**Six-axis industrial robot arm, heavy class**

**Who needs it, and why**
- Vehicle makers and the integrators who equip their body lines. The arm carries weld guns, grippers and whole panels in three shifts.
- They order in series and compare arms by data sheet, so flange, floor pattern and ratings must be the usual ones.
- Volume: 2,000 a year.

**What it must do**
- Payload: 210 kg at the tool flange.
- Reach: 2,700 mm from the first axis to the wrist centre.
- Work all round its foot, with no dead sector.
- Speed at least 100°/s on the three main axes and 150°/s on the three wrist axes.
- Wrist tilt at least ±110°; forearm roll and tool roll at least ±300°.
- Repeatability: ±0.1 mm.

**What it must fit**
- Tool flange: ISO 9409-1-125-6-M10.
- Floor plate, 950 mm square: M24 anchors at (±368, ±285) and (±285, ±368) mm from the first axis; 20 mm locating pins at (345, 345) and (-345, -345).
- A separate control cabinet with 400 V servo channels. All cables plug in at the foot.
- 24 V at 3 A and a field bus for the tool, brought to the forearm.

**Limits**
- Mass: at most 1,300 kg.
- Moved by fork truck, with tines up to 150 × 60 mm.
- Sealed to IP65; hall air from 10 to 40 °C.

**Safety**
- ISO 10218-1: mechanical stops on the first three axes must halt the arm at rated load, full speed and full reach.
- The arm holds its position when power fails.

# The design

## What 210 kg at 2.7 m asks of each joint

I split the reach into 350 mm from A1 to A2, a link arm of 1,150 mm and a forearm of 1,204 mm that lies 41 mm below A3. The flange is 215 mm ahead of the wrist centre.

Stretched out, the payload alone loads A2 with 210 × 9.81 × 2.57 = 5.3 kNm. With estimated masses of 170 kg (link arm), 160 kg (forearm) and 100 kg (wrist), the sum is about 10.4 kNm.

| Axis | Holding load, kNm | Drive rated / peak, kNm | Ratio | Speed |
|---|---|---|---|---|
| A1 | none | 5.0 / 12.5 | 260 | 123°/s |
| A2 | 5.3 after balancing, 5.7 at 40 °C (estimates) | 5.35 / 16.7 | 262 | 115°/s |
| A3 | 2.9 payload + 1.3 arm | 5.0 / 12.5 | 250 | 112°/s |
| A4, A5 | 210 × 9.81 × 0.215 = 0.44 | 1.4 / 3.5 | 213, 241 | 179, 172°/s |
| A6 | none if centred | 1.07 / 3.4 | 151 | 219°/s |

Two bought servomotor sizes serve all six axes: 24 Nm for A1 to A3 and 9.5 Nm for the wrist. Each has a spring-applied brake, which must hold the arm without power. The cycloidal reducers are also bought, and their own bearings carry the joints; A5 has one more bearing, opposite its reducer. In the wrist, backlash in the gears ahead of a reducer is divided by about 60 at its output.

The joints hold by friction. On A2, 12 M20 at 159 kN grip with 12 × 159 × 0.15 × 0.09 = 25.8 kNm, 1.5 times the peak. On A3, 12 M16 give 16.5 kNm. The wrist's screw rings give about 4 kNm against 3.5.

## Choices that shape the arm

| Question | Chosen | Rejected, and why |
|---|---|---|
| Weight on A2 | Oil cylinder with two gas accumulators | No balance: 10.4 kNm on a 5.35 kNm drive. Coil spring of the same force curve: ½ × 38 kN × 1.02 m = 19 kJ, about 75 kg of wire at 255 J/kg |
| Link arm | One-sided, on the reducer's bearings | Two cheeks: the second must pass round the A2 motor, which lies on the axis |
| A4 and A5 motors | Rear of the forearm, long shafts | All at the wrist: three 126 mm squares don't fit side by side in a 244 mm circle |
| A1 end stop | Stop that trails along a rod | Fixed stop: the lug is 60 mm wide at radius 297, so travel stays below ±174° |
| Taking up the A1 blow | Steel sleeves that fold once | Polyurethane: 8.2 kJ at about 5 J/cm³ needs 1.6 litres; the pocket has 1.05 left beside the travel |

## Balancing the link arm

The 60 mm piston has a 38.1 mm rod, so oil acts on 1,687 mm². From 175 to 224 bar it pulls with 30 to 38 kN. Leaning 85° forward, the lever is 194 mm and the cylinder takes 7.3 kNm off A2, which leaves about 3.1. The worst holding load, about 5.3 kNm (estimate), comes with the link arm leaning fully back and the load still ahead of A2: there cylinder and load turn the joint the same way. Gas set at 20 °C pulls 7 % harder in a hall at 40 °C, which adds 0.07 × 32 kN × 0.168 m = 0.4 kNm and makes it 5.7. A quick, warm stroke should reach 267 bar; the rupture disc opens at 320.

## Stopping a crash

At full reach and speed, A1 carries about ½ × 3,110 × 2.147² = 7.2 kJ, plus 1 kJ in rotor and gears. The drive's push while the elements fold, and the weight on A2 and A3, add to the blows. With a drive at its peak, that work exceeds what the elements have in hand: on A3, 58 kN uses up the 0.4 kJ within 7 mm. So the elements of all three axes must be sized again before release. The elements must not yield under the drive's own peak, yet must fold in a crash.

| Axis | Element | Stress at drive peak | Blow | Takes up (estimate) |
|---|---|---|---|---|
| A1 | two sleeves, 40 × 2.9 | 12.5 / 0.295 = 42 kN, 125 MPa | 8.2 kJ | 9.4 kJ |
| A2 | cup, 48.4 × 3.2 | 70 kN, 153 MPa | 5.9 kJ | 6.9 kJ |
| A3 | cup, 48 × 3 | 58 kN, 137 MPa | 2.1 kJ | 2.5 kJ |

They are S235, because the fold needs a soft, tough wall. Whatever has folded is renewed, on A1 together with the stop, its rod, the lug and the lug's screws.

## Three drives through one wrist

A4 turns by a spur wheel on its hollow reducer. The A5 tube passes through that wheel, and the A6 shaft through the tube. None of the robot's own cables crosses A4, so it can turn ±350°. The price is coupling: A4 disturbs A5 and A6, and A5 disturbs A6. The controller must correct this.

The long shafts are tubes of 25.4 × 3.2 mm and 901 mm overall. Held only at their ends they would whirl at about 4,800 rpm, and A5 runs at 6,900. A steady with a bearing for each shaft lifts this above 12,000 rpm (estimate).

## Pieces and processes at 2,000 a year

| Family | Material | Process, and what it asks |
|---|---|---|
| Base, column, link arm, forearm, neck | ductile iron | cored sand casting; 2° draft, 3 to 4 mm stock, main walls of 8 to 13 mm |
| Fork, wrist housing, bearing block | aluminium A356 | sand casting; saves mass far from A3 |
| Wrist covers, converter box | aluminium A356 | gravity die casting |
| Pinions, spur wheels | 16MnCr5 | turned, hobbed, case-hardened; run-out for the hob |
| Most shafts, pins, tool flange | 42CrMo4 | turned; seats on shafts and pins ground |
| Long shafts | S355 | tube with welded ends, straightened, journals ground |
| Barrel, brackets, shelf, trailing stop | S355 | tube or plate, cut and machined; brackets bent |
| Wrist collar | PA6-GF30 | injection moulded in two halves |
| Cable sleeve | acetal | injection moulded |

Iron suits the large links: their curved walls, oil rooms and motor seats come in one piece, where a weldment would need many seams kept oil-tight.

The base has two slots of 168 × 77 mm for the tines. A rib beside each leads the deck's load past the slot's corners.

## Cables that twist instead of bend

The leads rise through the hollow A1 axis and twist over 560 mm: 185° / 0.56 m = 330° per metre. Motor leads are loose single cores. Corrugated hose carries those of A3 to A6 on past A2 and A3. A box under the column's rear reads the six resolvers, so only one data cable for them goes down to the foot.

## Building it and keeping it running

1. Join column, A1 reducer and base; add the trailing stop, the A2 reducer and both motors.
2. Crane on the link arm, then the forearm with its A3 drive.
3. Bolt on the bench-built wrist, add the fork and its gears, and slide in the long shafts.
4. Hang the cylinder uncharged, then charge it.
5. Draw in the cable set, fill the oil, and zero the axes with gauges and notches.

## Check against the brief

| Target | Verdict |
|---|---|
| 210 kg | Missed for now: with the load's centre at the flange face, A2 lacks 0.35 kNm in a hall at 40 °C with the link arm leaning fully back; at 20 °C it has only 1 % in hand, and that on estimated masses. A centre further out overloads it there: each 100 mm adds 210 × 9.81 × 0.1 = 0.2 kNm. As guns and grippers reach further out, its motor must hold more than 24 Nm; how much more, the buyers' load centres must show. The reducer allows 7 kNm |
| 2,700 mm reach | Met: A2 ends at 85°, and A3 lies 1,204.7 mm from the wrist centre, which gives 350 + 1,150 × sin 85° + 1,204.7 = 2,700.3. A forearm of 1,200 would miss by 4 mm |
| No dead sector | Met, ±185° |
| 100 and 150°/s | Met as top speeds, lowest 112 and 172°/s; at full load A2 and A3 miss 100°/s in their worst poses on rated power, the rest to be tested. A load centre 100 mm past the flange asks 0.65 × 2.618 / 0.75 = 2.3 kW of A4 and A5, which have 2, so the buyers' load centres must size these motors too |
| Wrist ±110°, ±300° | Met, ±125° and ±350° |
| ±0.1 mm | To be tested |
| Flange, floor plate | Met: six M10 on a 125 mm circle; anchor and pin holes at the places asked, in a base 830 mm square |
| Cabinet, cables at the foot | Met: power, data, tool and earth connect at the base's rear panel |
| Tool supply | Met, 24 V at 4 A and field bus |
| 1,300 kg | Specified at 1,070 kg, which must be corrected: the pieces add up to about 1,140, which leaves 160 for the thicker base and stronger motors. Met by estimate as modelled; with those changes it has to be added up again, and weighed |
| Fork truck | Met for size, 168 × 77 mm for tines of 150 × 60; the carrying pose that balances on them, and the base's stress there, have to be worked out |
| IP65, 10 to 40 °C | To be tested |
| ISO 10218-1 stops | Missed for now if a drive keeps pushing at its peak: the elements must be sized again for that, then tested by crashing each axis |
| Holds without power | Brakes on all axes, but their torque isn't specified yet: A2 needs 5,700 / 262 = 22 Nm, and 10,400 / 262 = 40 Nm if the cylinder loses its pressure; to be tested |
| Three shifts | Not shown: the life of reducers, bearings and gears has to be worked out from the buyers' work cycles |

Weak spots, of which I accept the second and the last:
- Above 2,000 rpm the motors lose torque. At full speed, 5 kW at 85 % efficiency leaves A2 and A3 about 2.1 and 2.2 kNm, less than their worst holding loads. At 100°/s these take 5.7 × 1.745 / 0.85 = 11.7 kW and 4.2 × 1.745 / 0.85 = 8.6 kW, so both axes need motors that give this for the length of a move; heavier rotors would add to the blow on the stops, where A3 has only 0.4 kJ in hand, so the cups must be sized again with them.
- The A6 motor sits inside the forearm, so changing it means taking off the wrist.
- Iron in the base reaches about 280 MPa under the worst tilting moment (estimate), close to yield. A crack there would bring down the arm, so the base must be thickened at that spot; how much, a stress and fatigue sum must show, and it adds mass.
- M8 threads in as-cast aluminium could strip at 22 kN in a poor casting, against 24 kN of preload. First castings get a pull test. These threads carry the wrist and its load, so they must be made to hold well above the preload before release. Screws 5 mm longer would bring 22 × 21 / 16 = 29 kN, but the A5 holes and four of the A6 holes would then end within 2 mm of the gap that the neck swings in. How the fork's wall can grow there has to be worked out.
- After any crash, the reducer and its screws need checking.

## A base near yield, and wrist threads that may strip

The model that follows has none of the changes to base, wrist threads, stop elements and motors yet. All four hold up its release: base, threads and stops for safety, motors for speed and load.

design.py (build123d, millimetres) builds the pieces and their assembly, and ends with product, the parts list, where each made piece names the folder of its shop programs. Its other words: bodies: what moves as one, the first standing still; joins: how the copies of a body hold; joints: a tree, each at 0 in the pose drawn; stops: copies that meet at the end of a range; loops: pins that close a linkage; couples: gears, screws, belts and cables; followers: pushed along until they touch; order: each copy with the way it comes from, and how far; show: about six seconds of the product at work; stands: false if it is held, hung or bolted down; mounted: what a wall, door or bench holds; pushed: stays until it is moved on; yearly: how many are made in a year; spec: the ratings, loads, sizes and flows of such a product; drives: what moves each axis; tools: tool points with their payload; harnesses: wires and cables with their ends, holds and runs, cut to length; tolerances: datums, sizes and fits that matter, by piece. Part 1 of 5:

FILE: design.py
"""Six-axis industrial robot: 210 kg payload, 2,700 mm reach, with a hydropneumatic counterbalance."""

import math
from bisect import bisect
from functools import cache
from itertools import accumulate
from typing import NamedTuple

from build123d import *


# ---------------------------------------------------------------- axes and pose
SHOULDER_X, SHOULDER_Z = 350, 675
LINK_LENGTH = 1150
ARM_LENGTH, ARM_DROP = 1204, 41  # with A2 at its 85 degrees, this reaches 2,700
FLANGE_X = 215
HEADING, LEAN, ELBOW, BEND = -90, -18, 24, 6  # degrees; LEAN, ELBOW and BEND count from link arm upright, forearm level

# Each link has x ahead, y to the left and z up.
BASE = COLUMN = Rot(0, 0, HEADING)
SHOULDER = Pos(SHOULDER_X, 0, SHOULDER_Z)
LINK = COLUMN * SHOULDER * Rot(0, LEAN, 0)
ARM = LINK * Pos(0, 0, LINK_LENGTH) * Rot(0, ELBOW, 0)
WRIST = ARM * Pos(ARM_LENGTH, 0, -ARM_DROP)
FORK = WRIST * Rot(0, BEND, 0)

# Turns that point a piece's own z axis that way.
UP, DOWN = Location(), Rot(180, 0, 0)
AHEAD, BACK = Rot(0, 90, 0), Rot(0, -90, 0)
LEFT, RIGHT = Rot(-90, 0, 0), Rot(90, 0, 0)

# ---------------------------------------------------------------- outer shapes
DRAFT = 2  # to both sides of each casting's parting line
# Base: height, reach along x in the middle and at the flanks, reach along y, corner radius.
BASE_ROWS = [(18, 372, 224, 393, 30), (95, 312, 162, 390, 30), (160, 262, 114, 386, 30), (181, 245, 100, 379, 30), (192, 230, 90, 356, 30), (199, 204, 78, 300, 30), (209, 140, 54, 175, 28)]
BASE_ROOM_ROWS = [(-16, 356, 208, 382, 20), (30, 348, 200, 381, 20), (95, 298, 149, 379, 20), (160, 248, 101, 375, 20), (178, 229, 87, 355, 20), (186, 186, 72, 262, 20)]
# Lofted links: place along the link, the two edges in the parting plane, depth to the one side and to the other, fullness.
COLUMN_ROWS = [  # x, bottom, top, left, right
    (-524, 594, 624, 70, 40, 2.6, 3), (-513, 564, 653, 112, 68, 3, 4), (-487, 539, 674, 136, 81, 3.4, 5), (-450, 515, 683, 150, 85, 3.6, 5),
    (-380, 465, 680, 170, 85, 3.6, 5), (-300, 416, 677, 194, 85, 3.6, 5), (-200, 366, 686, 222, 85, 3.6, 5), (-100, 358, 704, 244, 85, 3.4, 5),
    (0, 358, 730, 258, 76, 3.2, 5), (60, 358, 764, 263, 46, 3, 5), (130, 358, 816, 265, 26, 2.8, 5), (220, 366, 868, 260, 25, 2.7, 5),
    (340, 405, 892, 235, 25, 2.7, 5), (420, 452, 880, 206, 25, 2.7, 5), (480, 498, 848, 178, 25, 2.7, 5), (530, 552, 796, 140, 24, 2.7, 4.5),
    (558, 612, 738, 96, 21, 2.6, 3.5), (567, 655, 695, 50, 14, 2.4, 2.6)]
LINK_ROWS = [  # z, inner face, outer face, rear, front
    (-130, 125, 170, 95, 100, 3, 3), (-85, 118, 222, 150, 165, 3.4, 3.4), (-30, 114, 262, 182, 203, 3.8, 3.8), (40, 112, 286, 200, 214, 4.2, 4.2),
    (133, 118, 296, 192, 206, 4.8, 4.8), (293, 142, 301, 160, 182, 5, 5), (507, 158, 302, 131, 151, 5, 5), (721, 165, 301, 122, 135, 5, 5),
    (935, 166, 296, 135, 140, 5.5, 5.5), (1060, 165, 292, 155, 156, 6, 6), (1150, 165, 290, 166, 166, 6, 6), (1220, 165, 288, 150, 150, 6, 6),
    (1275, 166, 284, 109, 109, 5, 5), (1305, 168, 276, 59, 59, 4, 4), (1315, 178, 262, 20, 20, 3, 3)]
ARM_ROWS = [  # x, bottom, top, left, right
    (-204, -210, 152, 80, 88, 6, 6), (-130, -208, 156, 80, 92, 6, 6), (0, -198, 167, 80, 100, 6, 5), (150, -187, 140, 82, 104, 5, 4.5),
    (340, -168, 98, 98, 109, 3.2, 3.2), (540, -159, 80, 115, 116, 2.35, 2.35), (700, -163, 81, 122, 122, 2.08, 2.08), (773, -163, 81, 122, 122, 2.07, 2.07)]
FORK_ROWS = [  # -y, rear, front, below, above
    (-149, -118, 118, 118, 118, 2.07, 2.07), (-125, -121, 129, 120, 120, 2.12, 2.12), (-95, -122, 142, 121, 121, 2.25, 2.25), (-60, -120, 148, 119, 119, 2.5, 2.5),
    (0, -106, 149, 99, 99, 3, 3), (74, -96, 150, 87, 87, 2.8, 2.8), (104, -96, 151, 86, 86, 2.6, 2.6), (131, -93, 149, 83, 83, 2.5, 2.5)]
LINK_PLANE = Plane(origin=(0, 0, 0), x_dir=(0, 0, 1), z_dir=(1, 0, 0))
FORK_PLANE = Plane(origin=(0, 0, 0), x_dir=(0, -1, 0), z_dir=(0, 0, 1))

# ---------------------------------------------------------------- kinds of machined feature
PITCH = {3: 0.5, 4: 0.7, 5: 0.8, 6: 1, 8: 1.25, 10: 1.5, 12: 1.75, 16: 2, 20: 2.5}
CLEARANCE = {3: 3.4, 4: 4.5, 5: 5.5, 6: 6.6, 8: 9, 10: 11, 12: 13.5, 16: 17.5, 20: 22}
STOCK, LEAD_IN, DRILL_POINT = 4, 0.6, 118  # machining stock on castings; chamfer at bores and shaft ends; point of a twist drill
TURNED_RAMP, MILLED_RAMP = 20, 30  # degrees of the lead-ins that a seal passes
SLIP, PILOT_PLAY = 0.03, 0.12  # play of a shaft that slides in, and of a spigot in its bore
TIGHT, SNUG, PRESS = 0.012, 0.024, 0.04  # interference of a bearing ring, of a key or small gear, and of a large gear
O_RING_RECESS = 2.3  # for a cord of 3
GASKET, SQUEEZED = 1.5, 1.2
SHIM = 0.5  # nominal; the one behind each bevel gear is chosen to suit the mounting distance etched on it
# Each axis is zeroed where the pin of a gauge on the one link drops into a notch in the other: link arm upright, forearm level, wrist straight.
SHORT_REACH, LONG_REACH, GAUGE_GAP = 17, 37, 1.5  # from a gauge's seat to its pin at rest, and on to the other link


class Holes(NamedTuple):
    """Like holes. Each place lies in a mouth, with z pointing out of it."""
    places: list
    d: float
    depth: float
    kind: str = "drill"  # or ream, tap, flat, notch
    thread: float = 0
    pitch: float = 0
    thread_depth: float = 0


class Seat(NamedTuple):
    """A milled round face or bore: all within d is cut away from its floor up to `high`. It is open inside `inner`; a bore has a lead-in at `mouth`, or a `ramp` of that length for a seal."""
    name: str
    place: Location
    d: float
    high: float
    inner: float = 0
    mouth: float = 0
    ramp: float = 0

    @property
    def lead_in(self):
        """Its length, and its angle to the axis."""
        return (self.ramp, MILLED_RAMP) if self.ramp else (LEAD_IN, 45)


class Flat(NamedTuple):
    """A milled face of length by width."""
    name: str
    place: Location
    length: float
    width: float
    high: float
    radius: float = 12


class Turned(NamedTuple):
    """A round piece along z from `start`: steps (diameter, z where it ends) outside and inside, grooves (diameter, from, to), and ramps for seals (diameter, z of the edge, length)."""
    start: float
    outside: list
    bore: list = []
    grooves: list = []
    ramps: list = []


class Gear(NamedTuple):
    teeth: int
    z0: float
    z1: float
    shift: float = 0

    @property
    def tip(self):
        return MODULE * (self.teeth + 2 + 2 * self.shift)


class Bevels(NamedTuple):
    """A pair of straight bevel gears at a right angle; the pinion's addendum is longer, and the wheel's shorter, by `shift` modules."""
    pinion: int
    wheel: int
    module: float
    face: float
    shift: float = 0


class Key(NamedTuple):
    """A DIN 6885 A key in a shaft of diameter d, on its +x side, with its middle at z."""
    size: tuple
    d: float
    z: float

    @property
    def place(self):
        return Pos(self.d / 2 - self.size[3], 0, self.z) * AHEAD

    @property
    def reach(self):
        return self.d / 2 - self.size[3] + self.size[1] + 0.3


def tapped(places, m, depth, pitch=None, drilled=None):
    pitch = pitch or PITCH[m]
    return Holes(places, round(m - pitch + 0.01, 1), drilled or depth + 3 * pitch, "tap", m, pitch, depth)


def ring(place, circle, angles, first=0):
    """Places on a pitch circle: so many evenly spaced from `first`, or at the angles listed."""
    angles = [first + 360 * k / angles for k in range(angles)] if isinstance(angles, int) else angles
    return [place * Pos(circle / 2 * math.cos(math.radians(a)), circle / 2 * math.sin(math.radians(a))) for a in angles]


def grid(place, length, width=0):
    return [place * Pos(x, y) for x in sorted({-length / 2, length / 2}) for y in sorted({-width / 2, width / 2})]


def corners(x0, x1, y0, y1, radius):
    return [(x0, y0, radius), (x1, y0, radius), (x1, y1, radius), (x0, y1, radius)]


def centred(size, radius):
    return corners(-size[0] / 2, size[0] / 2, -size[1] / 2, size[1] / 2, radius)


def lifted(places, z):
    return [p * Pos(0, 0, z) for p in places]


def turned_over(places, z=0):
    return [p * Pos(0, 0, z) * DOWN for p in places]


def port(places, m, depth, drilled=None):
    """A spot-faced fine thread for an oil plug (M12) or a zeroing gauge (M8)."""
    return [Holes(lifted(places, 8), m + 8, 8, "flat"), tapped(places, m, depth, {8: 1, 12: 1.5}[m], drilled)]


def notches(*places):
    """Zeroing notches: the cone of a drill's point."""
    return Holes(list(places), 6, 0.4, "notch")


def crush_cup(wall, high):
    """The body of a buffer: a flat foot with a hole for its screw, and the wall that folds."""
    return Turned(0, [(BUFFER_BORE + 2 * wall, high)], [(CLEARANCE[10], BUFFER_FOOT), (BUFFER_BORE, high)])


# ---------------------------------------------------------------- motors, reducers, keys and bearings
class Motor(NamedTuple):
    side: float
    corner: float
    length: float
    flange: float
    spigot: float
    circle: float
    screw: int
    shaft: float
    shaft_length: float


class Reducer(NamedTuple):
    """A two-stage cycloidal reducer. z = 0 is the face of its case flange; the output faces +z."""
    flange: float
    circle: float
    screw: int
    screws: int
    spigot: float
    pin_circle: float
    output: float
    output_circle: float
    output_screw: int
    output_angles: tuple
    sun: int
    planet: int
    bore: float = 0


def clusters(first, pitch):
    return tuple(first + 120 * k + pitch * (j - 1.5) for k in range(3) for j in range(4))


MODULE, BACKLASH, PINS = 2, 0.1, 60
MAIN_MOTOR = Motor(192, 238, 260, 16, 180, 215, 12, 32, 40)  # IEC 60072 flange FF215
WRIST_MOTOR = Motor(126, 164, 240, 12, 110, 145, 8, 19, 36)
SOCKET_OUT, SOCKET_MOUTH, SOCKET_SPREAD = 17, 26, 19
A1_REDUCER = Reducer(490, 460, 16, 18, 410, 350, 342, 280, 16, tuple(range(10, 360, 20)), 63, 27, 100)
A2_REDUCER = Reducer(400, 372, 12, 24, 340, 296, 292, 180, 20, clusters(30, 21), 14, 61)  # 12 M20 at 159 kN, 59 % of their yield, grip with 25.8 kNm: 1.5 times the peak
A3_REDUCER = Reducer(345, 320, 10, 24, 295, 252, 248, 180, 16, clusters(90, 18), 14, 58)  # 12 M16 at 102 kN grip with 16.5 kNm
CASE_FLANGE, OUTPUT_Z, PILOT = 25, 44, 4
INDEX_HOLE = 10.2  # for the dowel of a carrier, which only indexes it: the pilot centres it, and the screws grip
THROW, PIN_D, CRANK_ANGLES = 1.5, 7, (90, 210, 330)
DISCS_Z, DISC_THICK = (0.5, -17.5), 17
CENTRE_GEAR_TEETH = 136
# The three wrist reducers are alike. z = 0 is the output face.
CYCLO_FLANGE, CYCLO_SPIGOT, CYCLO_OUTPUT, CYCLO_BORE = 200, 174, 150, 56
CYCLO_FRONT, CYCLO_REAR, CYCLO_LENGTH, CYCLO_SUNK, CYCLO_PILOT = -16, -40, 60, 10, 10
CYCLO_PIN_CIRCLE, CYCLO_PIN_D, CYCLO_THROW, CYCLO_DISCS_Z = 156, 4.4, 0.9, (-26, -37)
CYCLO_CASE_HOLES, CYCLO_OUTPUT_HOLES, CYCLO_DOWEL = ring(UP, 187, 12, 15), ring(UP, 120, 12, 15), Pos(64, 0)  # M8 at 24 kN and M10 at 38 kN: each ring grips with 4 kNm
CYCLO_GROOVES_Z = (CYCLO_REAR - CYCLO_PILOT / 2, CYCLO_FRONT + CYCLO_PILOT / 2)  # for an O ring on the rear or on the front spigot

KEY_5, KEY_6, KEY_8, KEY_10 = (5, 5, 12, 3), (6, 6, 18, 3.5), (8, 7, 25, 3.5), (10, 8, 22, 5)  # width, height, length, depth in the shaft
BEARINGS = {"6001": (12, 28, 8), "6004": (20, 42, 12), "6208": (40, 80, 18), "6912": (60, 85, 13), "61806": (30, 42, 7), "61822": (110, 140, 16), "5010": (50, 80, 40), "BS2-2207": (35, 72, 28)}
O_RINGS = {"Deck": (110, 3), "Tube": (103, 3), "A1": (394, 3), "A2": (335, 3), "A3": (290, 3), "Wrist": (170, 2.5), "Barrel": (63, 3), "Port": (14, 2.5)}
SEALS = {"Pinion": (50, 72, 10), "Stem": (35, 52, 8), "Sleeve": (95, 120, 12), "Tube": (40, 68, 7), "Shaft": (20, 40, 7), "Trunnion": (60, 85, 8)}
BEVEL_SHIMS = {15: 21, 35: 45, CYCLO_BORE: 70}  # bore and outside

# ---------------------------------------------------------------- input pinions; z = 0 is the motor's flange
MOTOR_KEY = Key(KEY_10, MAIN_MOTOR.shaft, 19)
PINION_KEYWAY, KEYWAY_RELIEF = (MOTOR_KEY, 5, 33), (40.5, 33, 39)
SHORT_GEAR, LONG_GEAR = Gear(14, 65, 85, 0.3), Gear(14, 135, 155, 0.3)
SHORT_PINION = Turned(5, [(50, 47), (23.6, 65), (SHORT_GEAR.tip, 85)], [(32, 40), (9, 85)], [KEYWAY_RELIEF])
LONG_PINION = Turned(5, [(50, 47), (35, 119), (23.6, 135), (LONG_GEAR.tip, 155)], [(32, 40), (9, 155)], [KEYWAY_RELIEF])
ROTOR_HOLES = [tapped([Pos(0, 0, MAIN_MOTOR.shaft_length)], 8, 19)]
PINION_END = 49  # how far the pinion's end lies behind the reducer's flange face

# ---------------------------------------------------------------- hose clamps
HOSE_D, TOOL_HOSE_D, BUNDLE_D, CLIP_D = 43, 53, 28, 16
CLAMP_D, CLAMP_HEIGHT, CLAMP_PITCH, CLAMP_FOOT = 66, 42, 50, 7
SHEET, PLATE, BEND_RADIUS = 3.04, 4.76, 7
BRACKET_FOOT, BRACKET_HEIGHT, BRACKET_WIDTH, BRACKET_HOLE_X, BRACKET_PITCH = 45, 125, 56, 28, 30
BRACKET_CLAMP, BRACKET_HOLES = Pos(0, 0, 88) * BACK, grid(Pos(BRACKET_HOLE_X, 0), 0, BRACKET_PITCH)

# ---------------------------------------------------------------- base and axis 1
BASE_SIDE, FOOT_SIDE, FOOT_HEIGHT, BASE_PARTING, BASE_WALL = 830, 195, 30, 12, 12
DECK_Z, DECK_UNDER, RING_Z, COLUMN_Z, A1_SPIGOT = 225, 190, 268, 350, 7
A1_PLACE = Pos(0, 0, DECK_Z + OUTPUT_Z) * DOWN
SLOT_Y, SLOT_Z = (200, 368), (95, 172)  # for the tines of a fork lift, from front or rear
RIB_Z = FOOT_HEIGHT  # a rib beside each slot leads the deck's load past the slot's corners and down to the feet
NICHE_X, NICHE_HALF = 204, 100
TOWER_X, TOWER_FRONT, TOWER_TOP, TOWER_HALF, TUNNEL_HALF = -384, -283, 312, 186, 132
PANEL = Pos(TOWER_X, 0, 128) * BACK  # the sockets for the cabinet's cables
PANEL_SIZE, PANEL_HOLES = (170, 214), grid(UP, 146, 190)
# The trailing stop carries two capped sleeves of soft steel, back to back, at the height of the lug's nose. In a crash at full speed, reach and payload
# the lug folds them up against a cheek of the tower, and the rod only guides. Stop, rod, lug and the lug's screws are then renewed
STOP_X, STOP_Z, STOP_THICK, STOP_ROD_D, STOP_GAP, TRACK_Z = -352, 288, 31.75, 25, 162, 222.5
CRUSH_X, CRUSH_Z, CRUSH_D, CRUSH_BORE, CRUSH_LENGTH = -295, 262, 40, 34.2, 46
CRUSH_FLOOR, CRUSH_SUNK, CRUSH_CAP_RIM, FOLD_ROOM = 3, 3, 3, 58  # the floor between the sleeves, the depth of their seats, and the pocket round each
CRUSH_PLACE = Pos(CRUSH_X - STOP_X, CRUSH_Z - STOP_Z)
CRUSH_SLEEVE = Turned(0, [(CRUSH_D + PRESS, CRUSH_LENGTH)], [(CRUSH_BORE, CRUSH_LENGTH)])
CRUSH_CAP = Turned(-15, [(CRUSH_BORE + PRESS, 0), (CRUSH_D, CRUSH_CAP_RIM)])  # spreads the blow over the whole rim, of which lug and cheek each cover a part
STOP_TRAVEL = STOP_GAP - CRUSH_FLOOR / 2 - CRUSH_LENGTH - CRUSH_CAP_RIM
ANCHORS = [Pos(sx * x, sy * y, FOOT_HEIGHT) for sx in (1, -1) for sy in (1, -1) for x, y in ((368, 285), (285, 368))]
SLEEVE_PLACE = Pos(0, 0, DECK_UNDER)
SLEEVE_FLANGE = 3.8
SLEEVE_SECTION = [(39.9, -SLEEVE_FLANGE, 3), (75, -SLEEVE_FLANGE), (74.95, 0), (43.3, 0, 0.8), (41.3, 211), (40.1, 214), (37.8, 214, 1.5)]  # lines the centre tube for the cables
TUBE_COLLAR, TUBE_PILOT, TUBE_O_RING_Z = 3, (108, 17), 9.5  # pilot and O ring lie in the unbroken bore under the drain
# The inner wall of the A1 oil bath, with the hard track of the sleeve seal
CENTRE_TUBE = Turned(0, [(114.3, TUBE_COLLAR), (TUBE_PILOT[0] + 2 * PRESS, TUBE_PILOT[1]), (98, 186), (SEALS["Sleeve"][0], 210)], [(87.3, 210)], [(103.4, TUBE_O_RING_Z - 2, TUBE_O_RING_Z + 2)],
                     [(SEALS["Sleeve"][0], 210, 4)])
SLEEVE_HOLES = [Holes(ring(Pos(0, 0, -SLEEVE_FLANGE) * DOWN, 130, 4, 45), 6.6, SLEEVE_FLANGE)]
TOWER_FACE = Pos((TOWER_X + TOWER_FRONT) / 2, 0, TOWER_TOP)
TOWER_SCREWS = grid(TOWER_FACE, 80, STOP_GAP + TOWER_HALF - 4)
TOWER_LID, GAUGE_BLOCK = 6.35, (31.75, 50, 19.05)
GAUGE_BLOCK_PLACE = Pos(GAUGE_BLOCK[0] / 2 - A1_REDUCER.flange / 2 - GAUGE_GAP - LONG_REACH, 0, TOWER_TOP + TOWER_LID)
A1_GAUGE, GAUGE_BLOCK_SCREWS = Pos(-GAUGE_BLOCK[0] / 2, 0, GAUGE_BLOCK[2] / 2) * BACK, grid(UP, 0, 32)
GAUGE_BLOCK_HOLES = [Holes(lifted(GAUGE_BLOCK_SCREWS, GAUGE_BLOCK[2]), 6.6, 20), tapped([A1_GAUGE], 8, 10, 1, 33)]
A1_NOTCH = Pos(-A1_REDUCER.flange / 2, 0, DECK_Z + OUTPUT_Z - (GAUGE_BLOCK_PLACE * A1_GAUGE).position.Z) * BACK
A1_DRAIN = Rot(0, 0, 20) * Pos(200, 0, 213) * AHEAD
BASE_SEATS = [
    *(Flat("foot", Pos(x, y) * DOWN, 220, 220, STOCK + 1) for x in (-318, 318) for y in (-318, 318)),
    Seat("screw face under the deck", SLEEVE_PLACE * DOWN, 312, STOCK + 1, 96),
    Seat("deck rim", Pos(0, 0, DECK_Z + PILOT), 424, STOCK + 1, 320),
    Seat("A1 reducer seat", Pos(0, 0, DECK_Z), A1_REDUCER.output + PILOT_PLAY, 2 * STOCK + 1, 96, PILOT),
    Seat("O ring recess", Pos(0, 0, DECK_Z - O_RING_RECESS), 116, 3, 96),
    Seat("collar recess", SLEEVE_PLACE * Pos(0, 0, TUBE_COLLAR) * DOWN, 115, TUBE_COLLAR + 1, 96),
    Seat("centre tube seat", SLEEVE_PLACE * Pos(0, 0, TUBE_PILOT[1] + 3) * DOWN, TUBE_PILOT[0], TUBE_PILOT[1] + 2, 96, TUBE_PILOT[1] + 3 - TUBE_COLLAR, 1.8),
    Flat("tower top", TOWER_FACE, 124, 2 * TOWER_HALF + 28, STOCK + 1),
    *(Flat("datum edge", Pos(-13 - BASE_SIDE / 2, y, FOOT_HEIGHT + 1) * DOWN, 30, 130, FOOT_HEIGHT + 2) for y in (-272, 272)),
]
BASE_HOLES = [
    Holes(ANCHORS, 26, FOOT_HEIGHT + 0.5, "flat"),  # M24 anchors
    Holes([Pos(s * 345, s * 345, FOOT_HEIGHT) for s in (1, -1)], 20, 36, "ream"),  # locating pins of the floor plate
    Holes(turned_over(ring(A1_PLACE, A1_REDUCER.output_circle, A1_REDUCER.output_angles), OUTPUT_Z), 17.5, 36),
    Holes([A1_PLACE * Pos(110, 0, OUTPUT_Z) * DOWN], INDEX_HOLE, 14, "ream"),
    tapped(ring(SLEEVE_PLACE * DOWN, 130, 4, 45), 6, 14),
    tapped(TOWER_SCREWS, 6, 14), tapped([PANEL * p for p in PANEL_HOLES], 6, 14),
    Holes([Pos(STOP_X, s * (TOWER_HALF + 4), STOP_Z) * way for s, way in ((1, LEFT), (-1, RIGHT))], STOP_ROD_D - 0.1, 32, "ream"),
    tapped([A1_DRAIN], 12, 14, 1.5, 104),
]
POWER_SOCKET, DATA_SOCKET, TOOL_SOCKET, EARTH_STUD = Pos(30, 0), Pos(-14, 58), Pos(-14, -58), Pos(-47, 58)
MODULES = [Pos(0, 17 * k - 42.5) for k in range(6)]
BACK_SHELL = 48  # the sockets are sealed on both sides of the panel, as the base is open
TRAY_PLACE, TRAY_LENGTH = Pos(-52, 0) * DOWN, 270
TRAY_CLAMP, TRAY_SCREWS = Pos(0, 0, TRAY_LENGTH - 38) * BACK, turned_over([TRAY_PLACE * p for p in BRACKET_HOLES])
TOWER_LID_OUTLINE = [(x, s * y, r) for s in (-1, 1) for x, y, r in ((-254, 40, 120), (-222, 128, 10), (TOWER_FRONT, TOWER_HALF, 16), (TOWER_X - 2, TOWER_HALF, 16))[::s]]
STOP_ROD_HALF = STOP_GAP + 11
STOP_ROD = Turned(-STOP_ROD_HALF, [(STOP_ROD_D - 0.04, STOP_ROD_HALF)])
# The lug hangs under the A1 ring on four of its screws; z points down. Its flanks taper, so that they lie flat on the cap partway through a crash.
LUG_THICK, LUG_STOCK, LUG_ANGLES, LUG_RADII, LUG_SPAN = 25, 3, (-30, -10, 10, 30), (210, 252), 70
LUG_NOSE, LUG_NOSE_D, LUG_HALF, LUG_TAPER = 297, 50, 30, 10
LUG_PARTING = Pos(0, 0, RING_Z - CRUSH_Z)
SCALLOP, TONGUE_X, TONGUE_HIGH = 42, 234.5, 20  # a tongue in the ring's front scallop takes the blow off the screws
LUG_SEATS = [
    *(Flat("flank of the tongue", Pos(235, s * (13 + (SCALLOP - PILOT_PLAY) / 2)) * DOWN, 32, 26, TONGUE_HIGH + 1, 6) for s in (1, -1)),
    Flat("back of the tongue", Pos(TONGUE_X - 17, 0) * DOWN, 34, 80, TONGUE_HIGH + 1, 6),
    *(Flat("seat under the ring", Pos(206, s * 92) * DOWN, 90, 128, LUG_STOCK + 1) for s in (1, -1)),
]
LUG_HOLES = [Holes(turned_over(ring(UP, A1_REDUCER.circle, LUG_ANGLES)), 17.5, LUG_THICK + 2), Holes(ring(Pos(0, 0, LUG_THICK + 2), A1_REDUCER.circle, LUG_ANGLES), 28, 2, "flat")]
STOP_OUTLINE = [(-21, -14, 12), (28, -64, 20), (92, -64, 37), (92, 22.5, 37), (-21, 22.5, 3)]
STOP_BUSH = (28, 30)  # PTFE-lined: its friction of 0.15 is too low to lock the stop on its rod
CRUSH_SEATS = [CRUSH_PLACE * Pos(0, 0, STOP_THICK / 2) * way * Pos(0, 0, CRUSH_FLOOR / 2) for way in (UP, DOWN)]
STOP_HOLES = [Holes(lifted([UP, CRUSH_PLACE], STOP_THICK), 25, STOP_THICK + 0.5, "flat")]
STOP_SEATS = [Seat("bush bore", Pos(0, 0, -0.5), STOP_BUSH[0] - PRESS, STOP_THICK + 1, 25, STOP_THICK + 0.5),
              *(seat for place in CRUSH_SEATS for seat in (
                  Seat("room for the folds", place * Pos(0, 0, CRUSH_SUNK), FOLD_ROOM, STOP_THICK / 2 - CRUSH_SUNK), Seat("sleeve seat", place, CRUSH_D, CRUSH_SUNK + 1, 0, CRUSH_SUNK)))]

# ---------------------------------------------------------------- column and axis 2
COLUMN_WALL = 13
A1_MOTOR_ANGLE, A1_MOTOR_Z = 150, 424
A1_MOTOR = Rot(0, 0, A1_MOTOR_ANGLE) * Pos(MODULE * (SHORT_GEAR.teeth + CENTRE_GEAR_TEETH) / 2, 0, A1_MOTOR_Z) * DOWN
A2_FACE = 30
A2_PLACE = SHOULDER * Pos(0, -A2_FACE) * RIGHT
A2_MOTOR = A2_PLACE * Pos(0, 0, -PINION_END - SHORT_GEAR.z1)
MOTOR_BOSS = 38  # from the A2 motor's face to the top of the bosses that keep its holes out of the oil
PIVOT_X, PIVOT_Z, PIVOT_FACE, BALANCER_Y, EYE_X = -450, 609, 190, -225, -200
PIVOT = Pos(PIVOT_X, -PIVOT_FACE, PIVOT_Z) * RIGHT
# A buffer of A2 or A3 is a cup of soft steel under a rubber cap. It folds up in a crash at full speed, reach and payload, and is then renewed
BUFFER_BORE, BUFFER_FOOT, BUFFER_CAP = 42, 4, (48, 2)
SHOULDER_BUFFER = crush_cup(3.2, 60)  # as long as the blow needs
A2_STOP_RADIUS, A2_STOP_Y, A2_STOP_Z = 240, 63, 11
A2_STOP_HALF, A2_STOP_END, REAR_STOP_THICK = 31, 90, 50
STOP_RIB = [(-A2_STOP_HALF, -40), (-A2_STOP_HALF, -14), (66, 40), (66, -40)]  # leads a blow on the rear stop into the barrel
A2_STOPS = grid(SHOULDER * Pos(0, 0, A2_STOP_Z), 2 * A2_STOP_RADIUS)[::-1]  # front and rear
A2_BUFFERS = [place * Rot(180 - DRAFT, 0, 0) * Pos(0, A2_STOP_Y) for place in A2_STOPS]
SHELF = Pos(-445, 40, 492) * DOWN
SHELF_HOLES = grid(Pos(-5, 0), 30, 70)
COLUMN_CLAMP = Rot(0, 0, 27) * Pos(0, -CLAMP_HEIGHT, 670) * LEFT * Rot(0, 0, -90)  # its screws face the opening in the flank
HUB_D, A2_ZERO = 400, Rot(0, -19, 0)
A2_NOTCH = A2_ZERO * Pos(HUB_D / 2, -79) * Rot(0, 0, -DRAFT) * AHEAD  # from the shoulder, in the rim of the link arm's hub
A2_GAUGE = A2_NOTCH * Pos(0, 0, GAUGE_GAP + LONG_REACH)  # in an ear on the column's nose
COLUMN_PLUGS, A2_DRAIN = [Pos(340, 40, 888), Pos(0, -170, 436)], A2_MOTOR * Pos(0, -129, -STOCK) * DOWN
FLANK_HOLES = grid(Pos(77, 263.5, 592) * LEFT, 28)  # for the user's hose holder
COLUMN_SEATS = [
    Seat("A1 flange", Pos(0, 0, COLUMN_Z) * DOWN, 500, STOCK + 1, 380),
    Seat("A1 pilot", Pos(0, 0, COLUMN_Z + A1_SPIGOT + O_RING_RECESS) * DOWN, 400 + PILOT_PLAY, 10, 380, A1_SPIGOT + O_RING_RECESS),
    Seat("centre gear bearing seat", Pos(0, 0, 381) * DOWN, BEARINGS["61822"][1] + SLIP, 19, 100, 17),
    Seat("sleeve seal seat", Pos(0, 0, 394) * DOWN, 120, 14, 100, 13),
    Flat("shelf pad", SHELF, 90, 170, 18),
    *(seat for name, place in (("A1", A1_MOTOR), ("A2", A2_MOTOR)) for seat in (
        Seat(f"{name} motor face", place * DOWN, MAIN_MOTOR.corner + 2, STOCK + 1, 50),
        Seat(f"{name} motor pilot", place * Pos(0, 0, 5) * DOWN, MAIN_MOTOR.spigot + PILOT_PLAY, 6, 50, 5),
        Seat(f"{name} pinion seal seat", place * Pos(0, 0, 17) * DOWN, 72, 13, 50, 12))),
    Seat("A2 reducer face", A2_PLACE, 412, STOCK + 1, 320),
    Seat("A2 reducer pilot", A2_PLACE * Pos(0, 0, -16), A2_REDUCER.spigot + PILOT_PLAY, 17, 320, 16),
    Seat("pivot face", PIVOT, 140, STOCK + 1, 30),
    Seat("pivot pin bore", PIVOT * Pos(0, 0, -72), 50, 73, 40, 72),
]
COLUMN_HOLES = [
    tapped(ring(Pos(0, 0, COLUMN_Z) * DOWN, A1_REDUCER.circle, A1_REDUCER.screws, 10), 16, 32),
    tapped(ring(A2_PLACE, A2_REDUCER.circle, A2_REDUCER.screws, 7.5), 12, 24),
    *(tapped(ring(place * DOWN, MAIN_MOTOR.circle, 4, 45), 12, 22) for place in (A1_MOTOR, A2_MOTOR)),
    tapped(A2_BUFFERS[:1], 10, 16), tapped(turned_over(A2_BUFFERS[1:], 3 - REAR_STOP_THICK), 10, REAR_STOP_THICK + 1),
    tapped([SHELF * p for p in SHELF_HOLES], 8, 18), tapped(grid(COLUMN_CLAMP, CLAMP_PITCH), 6, 12), tapped(lifted(FLANK_HOLES, 1), 8, 17),
    tapped([SHOULDER * A2_GAUGE], 8, 10, 1, 29), *port(COLUMN_PLUGS[:1], 12, 14, 52), *port(COLUMN_PLUGS[1:], 12, 24, 28), tapped([A2_DRAIN], 12, 14, 1.5, 36),
]

# ---------------------------------------------------------------- link arm
LINK_WALL = 12
A3_FACE, VENT_Z = 120, 680
# The stop lugs meet their buffers a degree beyond the range, and their flanks lie flat on them halfway through a crash. Each has its place, half width and taper
SHOULDER_LUG, ELBOW_LUG = (Rot(0, 72.5, 0), 39.5, 16.5), (Pos(0, 0, LINK_LENGTH) * Rot(0, 95.5, 0), 45.5, 18)
HUB = Pos(0, -A2_FACE - OUTPUT_Z) * RIGHT  # on the A2 output, z outward
HEAD = Pos(0, -A3_FACE - OUTPUT_Z, LINK_LENGTH) * RIGHT  # on the A3 output
HUB_FLOOR, HEAD_FLOOR, HEAD_RECESS = 36, 30, 250
ARCH = HUB * Pos(10, -29)
EYE_FACE = 292
EYE = Pos(EYE_X, -EYE_FACE) * RIGHT
EYE_SCREWS = ring(UP, 56, 4, 45)
HUB_BRACKET, HEAD_BRACKET = HUB * Pos(20, -25, HUB_FLOOR + 2), HEAD * Pos(0, -66, HEAD_FLOOR) * Rot(0, 0, 90)
LINK_CLAMPS = [Pos(0, -305, z) * RIGHT * Rot(0, 0, 90) for z in (260, 700)]
A3_NOTCH = Pos(0, -158, 185) * RIGHT  # in a rib on the forearm's elbow
A3_GAUGE = Pos(0, 0, LINK_LENGTH) * A3_NOTCH * Pos(0, 0, GAUGE_GAP + LONG_REACH)
EYE_JOURNAL, EYE_BEARING_D, EYE_BEARING_WIDTH = BEARINGS["BS2-2207"]
EYE_SHOULDER, EYE_BEARING_Z, EYE_FLOOR = 42, -EYE_FACE - BALANCER_Y - EYE_BEARING_WIDTH / 2, -92  # the shoulder's diameter, then two places along the pin
LINK_SEATS = [
    Seat("hub face", HUB * Pos(0, 0, -PILOT) * DOWN, 406, STOCK + 1, 280),
    Seat("A2 output seat", HUB * DOWN, A2_REDUCER.output + PILOT_PLAY, 2 * STOCK + 1, 0, PILOT),
    Seat("head face", HEAD * Pos(0, 0, -PILOT) * DOWN, 330, STOCK + 1, 236),
    Seat("A3 output seat", HEAD * DOWN, A3_REDUCER.output + PILOT_PLAY, 2 * STOCK + 1, 0, PILOT),
    Seat("recess floor", HEAD * Pos(0, 0, HEAD_FLOOR), 210, STOCK + 1),
    Seat("eye boss face", EYE, 124, STOCK + 1),
    Seat("eye pin bore", EYE * Pos(0, 0, EYE_FLOOR), EYE_SHOULDER, 1 - EYE_FLOOR, EYE_SHOULDER - 3, -EYE_FLOOR),
    Seat("inner bearing of the eye pin", EYE * Pos(0, 0, -116), EYE_JOURNAL, 117, EYE_JOURNAL - 3),
    *(Flat("clamp pad", place, 100, 60, STOCK + 1) for place in LINK_CLAMPS),
]
HUB_SCREWS = ring(HUB * Pos(0, 0, HUB_FLOOR), A2_REDUCER.output_circle, A2_REDUCER.output_angles)
HEAD_SCREWS = ring(HEAD * Pos(0, 0, HEAD_FLOOR), A3_REDUCER.output_circle, A3_REDUCER.output_angles)
LINK_HOLES = [
    Holes(turned_over(HUB_SCREWS, -HUB_FLOOR), CLEARANCE[A2_REDUCER.output_screw], HUB_FLOOR + 3), Holes(lifted(HUB_SCREWS, 3), 31, 3, "flat"),
    Holes(turned_over(HEAD_SCREWS, -HEAD_FLOOR), 17.5, HEAD_FLOOR + 5),
    Holes([place * Pos(110, 0) * DOWN for place in (HUB, HEAD)], INDEX_HOLE, 14, "ream"),
    tapped([EYE * p for p in EYE_SCREWS], 6, 14), tapped([A3_GAUGE], 8, 10, 1, 31), notches(A2_NOTCH),
    tapped([p for place in LINK_CLAMPS for p in grid(place, CLAMP_PITCH)], 6, 12),
    *(tapped(grid(place * Pos(BRACKET_HOLE_X, 0), 0, BRACKET_PITCH), 6, 12) for place in (HUB_BRACKET, HEAD_BRACKET)),
]

# ---------------------------------------------------------------- forearm and axis 3
ARM_REAR, ARM_FRONT, WRIST_D = -200, 766, 244
ARM_WALL, WRIST_PILOT = 9, 236
SHAFT_PINION_TEETH, WHEEL_TEETH = 18, 65
SHAFT_OFFSET = MODULE * (SHAFT_PINION_TEETH + WHEEL_TEETH) / 2
A3_PLACE = Pos(0, -A3_FACE) * RIGHT
A3_MOTOR = A3_PLACE * Pos(0, 0, -PINION_END - LONG_GEAR.z1)
A4_MOTOR, A5_MOTOR = (Pos(ARM_REAR, 0, -ARM_DROP + s * SHAFT_OFFSET) * AHEAD for s in (1, -1))
ARM_END = Pos(ARM_FRONT, 0, -ARM_DROP) * AHEAD
WRIST_SCREWS, WRIST_DOWEL = ring(UP, 221, 12, 15), Pos(0, 109)
ELBOW_BUFFER, A3_STOP_RADIUS, A3_STOP_Y = crush_cup(3, 30), 216, 136
A3_BUFFERS = [Rot(0, angle, 0) * Pos(A3_STOP_RADIUS, -A3_STOP_Y) * way for angle, way in ((-33, UP), (9, DOWN))]
HATCH = Pos(476, 120, -ARM_DROP) * LEFT  # over the plugs of the A6 motor and the screw of the steady
HATCH_SIZE, HATCH_HOLES = (180, 116), grid(UP, 156, 92) + grid(UP, 0, 92)
HATCH_GLAND, SPLIT_GLAND, HATCH_WINDOW = Pos(-42, 0), 40, centred((134, 76), 16)
GLAND_WAYS = {"power": (Pos(0, -7), 9.2), "signal": (Pos(0, 7), 5.6)}
HATCH_GASKET = centred(HATCH_SIZE, 14), HATCH_WINDOW, HATCH_HOLES, 6.6
ARM_CLAMPS = [Pos(x, -10, z) * Rot(0, 0, 115) for x, z in ((300, 114), (440, 94))]
ARM_CLIPS, CLIP_LOOP = [Pos(x, 84, 112) * LEFT for x in (135, -135)], Pos(0, -24, 13)
LOAD_PADS = [Pos(-173, 0, 178), Pos(207, 0, 165)]
ARM_PLUG = Pos(0, -80, 172)
CORE_CAP, CORE_CAP_D = Pos(-171, -90, 108) * RIGHT, 24  # shuts the hole that the core sand is blown out of; it stands clear of the elbow's fillet
RELIEF, RELIEF_DEPTH = [(0, 0), (560, -162), (560, -230), (0, -230)], 2.5  # the flank that passes the link arm lies back, under a crease
# The steady carries both long shafts between their ends, so that they whirl only above 12,000 rpm; they run at up to 6,900
STEADY_THICK, STEADY_FOOT, STEADY_BACK, STEADY_EYE = 19.05, -20, 12, 50
STEADY = Pos(450, 0, -ARM_DROP) * AHEAD
STEADY_SEAT, STEADY_FACE = Pos(0, STEADY_FOOT) * LEFT, Pos(0, STEADY_BACK) * LEFT
STEADY_SEATS = [Flat("foot", STEADY_SEAT * DOWN, 56, 36, 3),
                *(Seat("bearing bore", p * Pos(0, 0, STEADY_THICK / 2 + 0.5) * DOWN, BEARINGS["61806"][1] + TIGHT, STEADY_THICK + 1, 0, STEADY_THICK + 0.5) for p in grid(UP, 2 * SHAFT_OFFSET))]
STEADY_DOWELS = grid(UP, 25)
STEADY_HOLES = [Holes([STEADY_FACE], 11, 35), Holes([STEADY_FACE * p for p in STEADY_DOWELS], 6, 35, "ream")]
ARM_SEATS = [
    Seat("A3 reducer face", A3_PLACE, 356, STOCK + 1, 280),
    Seat("A3 reducer pilot", A3_PLACE * Pos(0, 0, -16), A3_REDUCER.spigot + PILOT_PLAY, 17, 280, 16),
    Seat("stem seal seat", Pos(0, -25) * RIGHT, 52, 12, 40, 11),
    Flat("A3 motor face", A3_MOTOR * DOWN, 216, 216, STOCK + 1),
    Seat("A3 motor pilot", A3_MOTOR * Pos(0, 0, 5) * DOWN, MAIN_MOTOR.spigot + PILOT_PLAY, 6, 130, 5),
    Flat("hatch face", HATCH, HATCH_SIZE[0] + 20, HATCH_SIZE[1] + 20, STOCK + 1),
    Flat("steady seat", STEADY * STEADY_SEAT, 42, 44, STOCK + 1, 10),
    Flat("rear face", Pos(ARM_REAR, 0, -20) * BACK, 410, 200, STOCK + 1),
    *(Seat("wrist motor pilot", place * Pos(0, 0, 5) * DOWN, WRIST_MOTOR.spigot + PILOT_PLAY, 6, 80, 5) for place in (A4_MOTOR, A5_MOTOR)),
    Seat("front face", ARM_END * Pos(0, 0, 3), 256, STOCK + 1, 190),
    Seat("wrist pilot", ARM_END, WRIST_PILOT, 4, 190, 3),
    *(Flat("load pad", place, 64, 150, STOCK + 1) for place in LOAD_PADS),
    *(Flat("clamp pad", Pos(place.position), 70, 110, STOCK + 1) for place in ARM_CLAMPS),
    *(Seat("clip boss", place, 34, STOCK + 1) for place in ARM_CLIPS),
]

ARM_HOLES = [
    tapped(ring(A3_PLACE, A3_REDUCER.circle, A3_REDUCER.screws, 7.5), 10, 19),
    tapped(ring(A3_MOTOR * DOWN, MAIN_MOTOR.circle, 4, 45), 12, 22),
    tapped([p for place in (A4_MOTOR, A5_MOTOR) for p in ring(place * DOWN, WRIST_MOTOR.circle, 4, 45)], 8, 16),
    tapped([ARM_END * p for p in WRIST_SCREWS], 10, 25), Holes([ARM_END * WRIST_DOWEL], 6, 10, "ream"),
    tapped([HATCH * p for p in HATCH_HOLES] + ARM_CLIPS, 6, 11), tapped(A3_BUFFERS, 10, 16), notches(A3_NOTCH),
    tapped([STEADY * STEADY_SEAT], 10, 21), Holes([STEADY * STEADY_SEAT * p for p in STEADY_DOWELS], 6, 10, "ream"),
    tapped([p for place in LOAD_PADS for p in grid(place, 0, 80)], 10, 16),
    tapped([p for place in ARM_CLAMPS for p in grid(place, CLAMP_PITCH)], 6, 11, drilled=12.6),
    *port([ARM_PLUG], 12, 14, 32), Holes([CORE_CAP], CORE_CAP_D, 22),
]

# ---------------------------------------------------------------- wrist; its round pieces have z along A4, from the wrist centre
BLOCK_REAR, BLOCK_FRONT, NECK_REAR = ARM_FRONT - ARM_LENGTH, -355, -240
HOUSING_FRONT, HOUSING_SEAM, COLLAR_REAR, TUBE_BEARING_Z = NECK_REAR + CYCLO_REAR, -314, -296, BLOCK_FRONT - 18
SHAFT_PLACES = [Pos(-SHAFT_OFFSET, 0), Pos(SHAFT_OFFSET, 0)]
BLOCK = Turned(BLOCK_REAR, [(WRIST_PILOT - PILOT_PLAY - SLIP, BLOCK_REAR + 3.2), (WRIST_D, BLOCK_FRONT - 3.2), (WRIST_PILOT - PILOT_PLAY - SLIP, BLOCK_FRONT)],
               [(WRIST_MOTOR.spigot + PILOT_PLAY, BLOCK_REAR + 5), (68, TUBE_BEARING_Z), (80 - TIGHT, BLOCK_FRONT)])
BLOCK_SEATS = [Seat("pinion bearing bore", p * Pos(0, 0, BLOCK_FRONT - 60), 42 - TIGHT, 61, 34, 59) for p in SHAFT_PLACES]
BLOCK_SEATS += [Seat("shim recess", p * Pos(0, 0, BLOCK_FRONT - 1), 47.4, 2, 34) for p in SHAFT_PLACES]  # the housing shuts shim and bearing in
SHAFT_SEAL = Pos(0, 0, BLOCK_REAR + 8) * DOWN
BLOCK_SEATS += [Seat("shaft seal seat", p * SHAFT_SEAL, SEALS["Shaft"][1], 9, 34, 8, 1.2) for p in SHAFT_PLACES]
BLOCK_HOLES = [
    Holes(lifted(SHAFT_PLACES, BLOCK_FRONT), 36, 83.5, "flat"), Holes(lifted(WRIST_SCREWS, BLOCK_FRONT), 11, 83.5, "flat"),
    Holes([WRIST_DOWEL * Pos(0, 0, BLOCK_FRONT)], 6, 10, "ream"), Holes([WRIST_DOWEL * Pos(0, 0, BLOCK_REAR) * DOWN], 6, 10, "ream"),
    tapped(ring(Pos(0, 0, BLOCK_REAR) * DOWN, WRIST_MOTOR.circle, 4, 45), 8, 16),
]
HOUSING = Turned(BLOCK_FRONT - 3, [(WRIST_D, COLLAR_REAR), (238.6, HOUSING_FRONT)], [(WRIST_PILOT, BLOCK_FRONT), (140, -300), (CYCLO_SPIGOT + PILOT_PLAY, HOUSING_FRONT)],
                 [(WRIST_D - 1.6, HOUSING_SEAM, HOUSING_SEAM + 1.6)])
HOUSING_SEATS = [Seat("pinion room", p * Pos(0, 0, -309) * DOWN, 43, 47) for p in SHAFT_PLACES]
COLLAR_SCREWS = [Rot(0, 0, a) * Pos(122, 0, -288) * AHEAD for a in (-60, 0, 60)]
COLLAR_HOLES = [Holes(COLLAR_SCREWS, 5.5, 4)]
COLLAR_THREADS = [tapped([Rot(0, 0, a) * p * Pos(0, 0, -2.7) for a in (0, 180) for p in COLLAR_SCREWS], 5, 10)]
HOUSING_PLUGS = [Rot(0, 0, a) * Pos(120, 0, -332) * AHEAD for a in (0, 90)]  # the drain below, and on the left the plug that fills to the axis
# A steel ring under the heads of the twelve long screws spreads the 38 kN of each to 100 MPa on the aluminium
PRESSURE_RING, PRESSURE_RING_THICK = (238, CYCLO_FLANGE + 1, WRIST_SCREWS, 10.5), 6.35
HOUSING_HOLES = [
    Holes(lifted(WRIST_SCREWS, HOUSING_FRONT), 11, 76), tapped(lifted(CYCLO_CASE_HOLES, HOUSING_FRONT), 8, 21),
    Holes([WRIST_DOWEL * Pos(0, 0, BLOCK_FRONT) * DOWN], 6, 10, "ream"),
    *port(HOUSING_PLUGS[:1], 12, 13, 22), *port(HOUSING_PLUGS[1:], 12, 13, 52),
]
COLLAR_SECTION = [(122.2, COLLAR_REAR + 0.3), (121.6, -240, 22), (88, -207, 22), (65, -205), (65, -207.5), (86.9, -209.4, 19.5), (119.1, -241, 19.5), (119.7, COLLAR_REAR + 0.3)]

# The bridges for the gauges of A4 and A6 stand on two of their reducers' screws; that of A4 lies under the collar
BRIDGE_THICK, BRIDGE_SPACER, BRIDGE_SEAT, BRIDGE_SCREWS = 12.7, 12.5, 99, [CYCLO_CASE_HOLES[0], CYCLO_CASE_HOLES[-1]]
BRIDGE, BRIDGE_GAUGE = Pos(0, 0, CYCLO_FRONT + BRIDGE_SPACER), Pos(BRIDGE_SEAT, 0, BRIDGE_THICK / 2) * AHEAD
BRIDGE_HOLES = [Holes(lifted(BRIDGE_SCREWS, BRIDGE_THICK), 8.4, BRIDGE_THICK + 1), tapped([BRIDGE_GAUGE], 8, 9, 1, 17)]

# All gears run in oil, ISO VG 150; the wrist's teeth splash in it at up to 13 m/s. A lip seal shuts each shaft that leaves its rooms.
# Spur teeth are left as hobbed and case-hardened, as the shop can't grind flanks
# The aluminium castings are used as cast, as the shop can't bring them to T6; their loaded threads are 2 to 2.6 diameters long
# Shafts and gears of the wrist
COUPLING = Turned(0, [(30, 50)], [(19, 50)])
COUPLING_HOLES = [tapped([Pos(0, 15, z) * LEFT for z in (12, 38)], 5, 8, drilled=11)]
LONG_COUPLING = Turned(0, [(28, 90)], [(19, 90)])  # leads the bevel's thrust to the shoulder of the motor shaft
LONG_COUPLING_HOLES = [tapped([Pos(0, 14, 78) * LEFT], 5, 7, drilled=10)]
WRIST_MOTOR_KEY = Key(KEY_6, 19, 24)
PINION_REAR, PINION_TRACK, PINION_CLIP = BLOCK_REAR - 25, BLOCK_REAR - 0.8, BLOCK_FRONT - 60  # key and coupling lie behind the block, and go on after the seal
A4_PINION_GEAR, A5_PINION_GEAR = Gear(SHAFT_PINION_TEETH, -331, -313), Gear(SHAFT_PINION_TEETH, -353, -335)
A4_PINION, A5_PINION = (Turned(PINION_REAR, [(19 - SLIP, PINION_TRACK), (20 - SLIP, PINION_CLIP - 0.6), (20 + TIGHT, BLOCK_FRONT - 1), (26, gear.z0), (gear.tip, gear.z1)], [],
                               [(19, PINION_CLIP - 1.3, PINION_CLIP)], [(20 - SLIP, PINION_TRACK, 1.4)]) for gear in (A4_PINION_GEAR, A5_PINION_GEAR))
PINION_KEY = Key(KEY_6, 19, PINION_REAR + 12)
SPACER = Turned(0, [(25.4, 35)], [(20.2, 35)])
DRIVE_SHAFT_REAR = ARM_REAR - ARM_LENGTH + 38
DRIVE_SHAFT_LENGTH = PINION_REAR - 2 - DRIVE_SHAFT_REAR
DRIVE_TUBE_D, DRIVE_TUBE_WALL, DRIVE_TUBE_START = 25.4, 3.175, 30
DRIVE_TUBE_LENGTH = DRIVE_SHAFT_LENGTH - 2 * DRIVE_TUBE_START
SHAFT_END = Turned(0, [(19 - SLIP, 25), (DRIVE_TUBE_D, DRIVE_TUBE_START), (19, 55)])  # the welded shaft is straightened, and both journals are then ground in line
STEADY_SLEEVE = Turned(-20, [(31.75, 0), (BEARINGS["61806"][0] + TIGHT, 8)], [(DRIVE_TUBE_D + 0.08, 8)])
SHAFT_END_KEY = Key(KEY_6, 19, 12)
A4_WHEEL_GEAR, A5_WHEEL_GEAR = Gear(WHEEL_TEETH, -330, -314), Gear(WHEEL_TEETH, -352, -336)
A4_WHEEL = Turned(-330, [(A4_WHEEL_GEAR.tip, -314), (66, -300), (CYCLO_BORE + PRESS, -264)], [(44, -264)])
A4_WHEEL_KEY = Key(KEY_8, CYCLO_BORE, -281)
A5_WHEEL = Turned(BLOCK_FRONT, [(52, -352), (A5_WHEEL_GEAR.tip, -336)], [(40 + TIGHT - PRESS, -336)])
TUBE_REAR, TUBE_TRACK = TUBE_BEARING_Z - 9, SEALS["Tube"][0] - SLIP  # a hard track with a ramp for the lip, to DIN 3760; the bearing slips over it
TUBE = Turned(TUBE_REAR, [(TUBE_TRACK, TUBE_BEARING_Z), (40 + TIGHT, -336), (43, -74), (40 + TIGHT, -56), (35 + PRESS, -42)], [(30, -341), (22.225, -57), (23 - SNUG, -42)],
              ramps=[(TUBE_TRACK, TUBE_REAR, 4)])
TUBE_KEYS = [Key(KEY_5, 40, -345), Key(KEY_5, 35, -49)]
CENTRE_SHAFT = Turned(BLOCK_REAR + 70, [(19 - SLIP, BLOCK_REAR + 95), (20.637, -58), (17 - 0.02, -41), (15 + SNUG, -22)])
CENTRE_SHAFT_KEYS = [Key(KEY_6, 19, BLOCK_REAR + 82), Key(KEY_5, 15, -33)]
A5_BEVEL_KEY, A6_BEVEL_KEY = Key(KEY_8, CYCLO_BORE, 86), Key(KEY_8, CYCLO_BORE, 47)
# The tips of the A5 pinion (70.2) pass the neck's bore of 74, those of the rear A6 wheel (59.4) its bearing of 60, and those of the front pinion (51.6) the cartridge's seat.
BEVELS = {"A5": Bevels(18, 20, 3.6, 11), "A6 rear": Bevels(15, 24, 2.4, 10, 0.3), "A6 front": Bevels(15, 24, 3, 13, 0.3)}
BEVEL_SHOULDER, A5_SHOULDERS, A6_SHOULDER = 41, (56, 68), 29  # from the apex: of the three small gears, of the A5 pinion and wheel, and of the front A6 wheel
# In the right cheek z points to the right, from the wrist's middle plane.
# A circlip DIN 472 between the idler's two bearings holds it along its pin; a shim as thick lies between their inner rings
IDLER_CLIP_Z, IDLER_CLIP_D, IDLER_CLIP_THICK = 114, 29.4, 1.2
IDLER_END = IDLER_CLIP_Z + IDLER_CLIP_THICK + BEARINGS["6001"][2]
CHEEK_GEAR_TEETH, IDLER_TEETH = Gear(30, 106, 122), Gear(22, 106, IDLER_END)
IDLER_X = MODULE * (CHEEK_GEAR_TEETH.teeth + IDLER_TEETH.teeth) / 2
CHEEK_INNER, POCKET_FLOOR, CHEEK_FACE = 74, 98, 128
CROSS_SHAFT = Turned(22, [(15 + SNUG, 41), (20 + TIGHT, 54), (25, POCKET_FLOOR - 12), (20 + TIGHT, 106), (15 + SNUG, 122)])
CROSS_SHAFT_KEYS = [Key(KEY_5, 15, 33), Key(KEY_5, 15, 114)]
CHEEK_GEAR = Turned(106, [(CHEEK_GEAR_TEETH.tip, 122)], [(15, 122)])
IDLER = Turned(106, [(IDLER_TEETH.tip, IDLER_END)], [(28 - TIGHT, IDLER_END)], [(IDLER_CLIP_D, IDLER_CLIP_Z, IDLER_CLIP_Z + IDLER_CLIP_THICK + 0.1)])
# The idler's pin stands in the fork and in a dowelled bridge over the gear pocket, which share its 3.2 kN and shut it in.
IDLER_ROOT, IDLER_TIP = 14, 10
IDLER_PIN = Turned(82, [(IDLER_ROOT + SNUG, POCKET_FLOOR), (15.875, 106), (12 + TIGHT / 2, CHEEK_FACE - 0.1), (IDLER_TIP + TIGHT, CHEEK_FACE + 6)], [], [(11.5, IDLER_END, IDLER_END + 1.1)])
IDLER_BRIDGE, IDLER_BRIDGE_PLACE = centred((26, 93), 6), Pos(IDLER_X, -CHEEK_FACE) * RIGHT
IDLER_SCREWS, IDLER_DOWELS = ([Pos(s * x, s * 39.5) for s in (1, -1)] for x in (-6, 6))
IDLER_BRIDGE_HOLES = [Holes(lifted(IDLER_SCREWS, PLATE), 5.5, PLATE + 1), Holes(lifted(IDLER_DOWELS, PLATE), 6 + SLIP, PLATE + 1, "ream"), Holes([Pos(0, 0, PLATE)], IDLER_TIP, PLATE + 1, "ream")]
TRUNNION_BEARING_Z, TRUNNION_FACE = 36, 58  # the lip seal lies between bearing and face
TRUNNION_END, TRUNNION_D = TRUNNION_BEARING_Z - 3, 66  # it is pressed into the cheek, which takes the bearing's load off its screws
TRUNNION = Turned(TRUNNION_END, [(60 + TIGHT, TRUNNION_FACE + 2), (TRUNNION_D + SNUG, POCKET_FLOOR), (86, 104)], [(39, 42), (42 - TIGHT, 104)],
                  [(44.5, POCKET_FLOOR, POCKET_FLOOR + 1.85)], [(60 + TIGHT, TRUNNION_END, 3)])
TRUNNION_HOLES = [Holes(ring(Pos(0, 0, 104), 76, (45, 90, 135, 225, 270, 315)), 5.5, 6)]
CARTRIDGE_D, CARTRIDGE_SEAT, CARTRIDGE_SCREWS = 53, POCKET_FLOOR - 4, ring(UP, 62, 4, 45)
CARTRIDGE = Turned(39.5, [(CARTRIDGE_D - SLIP, CARTRIDGE_SEAT), (69.85, POCKET_FLOOR)], [(37, 42), (42 - TIGHT, POCKET_FLOOR)])
CARTRIDGE_HOLES = [Holes(lifted(CARTRIDGE_SCREWS, POCKET_FLOOR), 4.5, 4)]
BEARING_RETAINER, RETAINER_PLACE = (71, 37, CARTRIDGE_SCREWS, 4.5), Pos(2 * IDLER_X, -POCKET_FLOOR) * RIGHT

A5_OUTPUT, DRUM_INNER, DRUM_FACE, A6_OUTPUT = 66, 56, 146, 193  # the drum's floor keeps the A5 reducer's screw holes blind
A4_PLACE, A5_PLACE, A6_PLACE = Pos(NECK_REAR, 0, 0) * AHEAD, Pos(0, A5_OUTPUT) * RIGHT, Pos(A6_OUTPUT, 0, 0) * AHEAD
NECK_SECTION = [(0, NECK_REAR - 7), (81, NECK_REAR - 7), (81, -216, 4), (63, -214, 6), (52, -172, 150), (49, -135, 300), (49, 0), (0, 0)]
NECK_BARREL = [(0, -TRUNNION_FACE - 3), (52, -TRUNNION_FACE - 3), (55, -10, 300), (55, 30, 8), (81, 45, 5), (81, A5_OUTPUT + 7), (0, A5_OUTPUT + 7)]
NECK_PLUGS = [Pos(-184, 0, 53), Pos(-184, 0, -53) * DOWN]
A4_ZERO, A5_GAUGE = Rot(0, 0, 90), Pos(0, A5_OUTPUT, -119) * DOWN
NECK_NOTCHES = [notches(A4_PLACE * A4_ZERO * BRIDGE * Pos(81 - BRIDGE_SEAT, 0) * BRIDGE_GAUGE, Pos(0, A5_OUTPUT, -81) * DOWN)]
NECK_SEATS = [
    *(seat for name, place in (("A4", A4_PLACE), ("A5", A5_PLACE)) for seat in (
        Seat(f"{name} rim", place * Pos(0, 0, -PILOT) * DOWN, 170, STOCK, 70), Seat(f"{name} output seat", place * DOWN, CYCLO_OUTPUT + PILOT_PLAY, 5, 70, PILOT))),
    Seat("tube bearing seat", Pos(-56, 0, 0) * BACK, 80 - TIGHT, 29, 77),
    Seat("trunnion face", Pos(0, -TRUNNION_FACE) * RIGHT, 114, STOCK, 60),
    Seat("trunnion bearing seat", Pos(0, -TRUNNION_BEARING_Z) * RIGHT, 85 - TIGHT, TRUNNION_FACE - TRUNNION_BEARING_Z + 1, 70, TRUNNION_FACE - TRUNNION_BEARING_Z, 1.2),
]
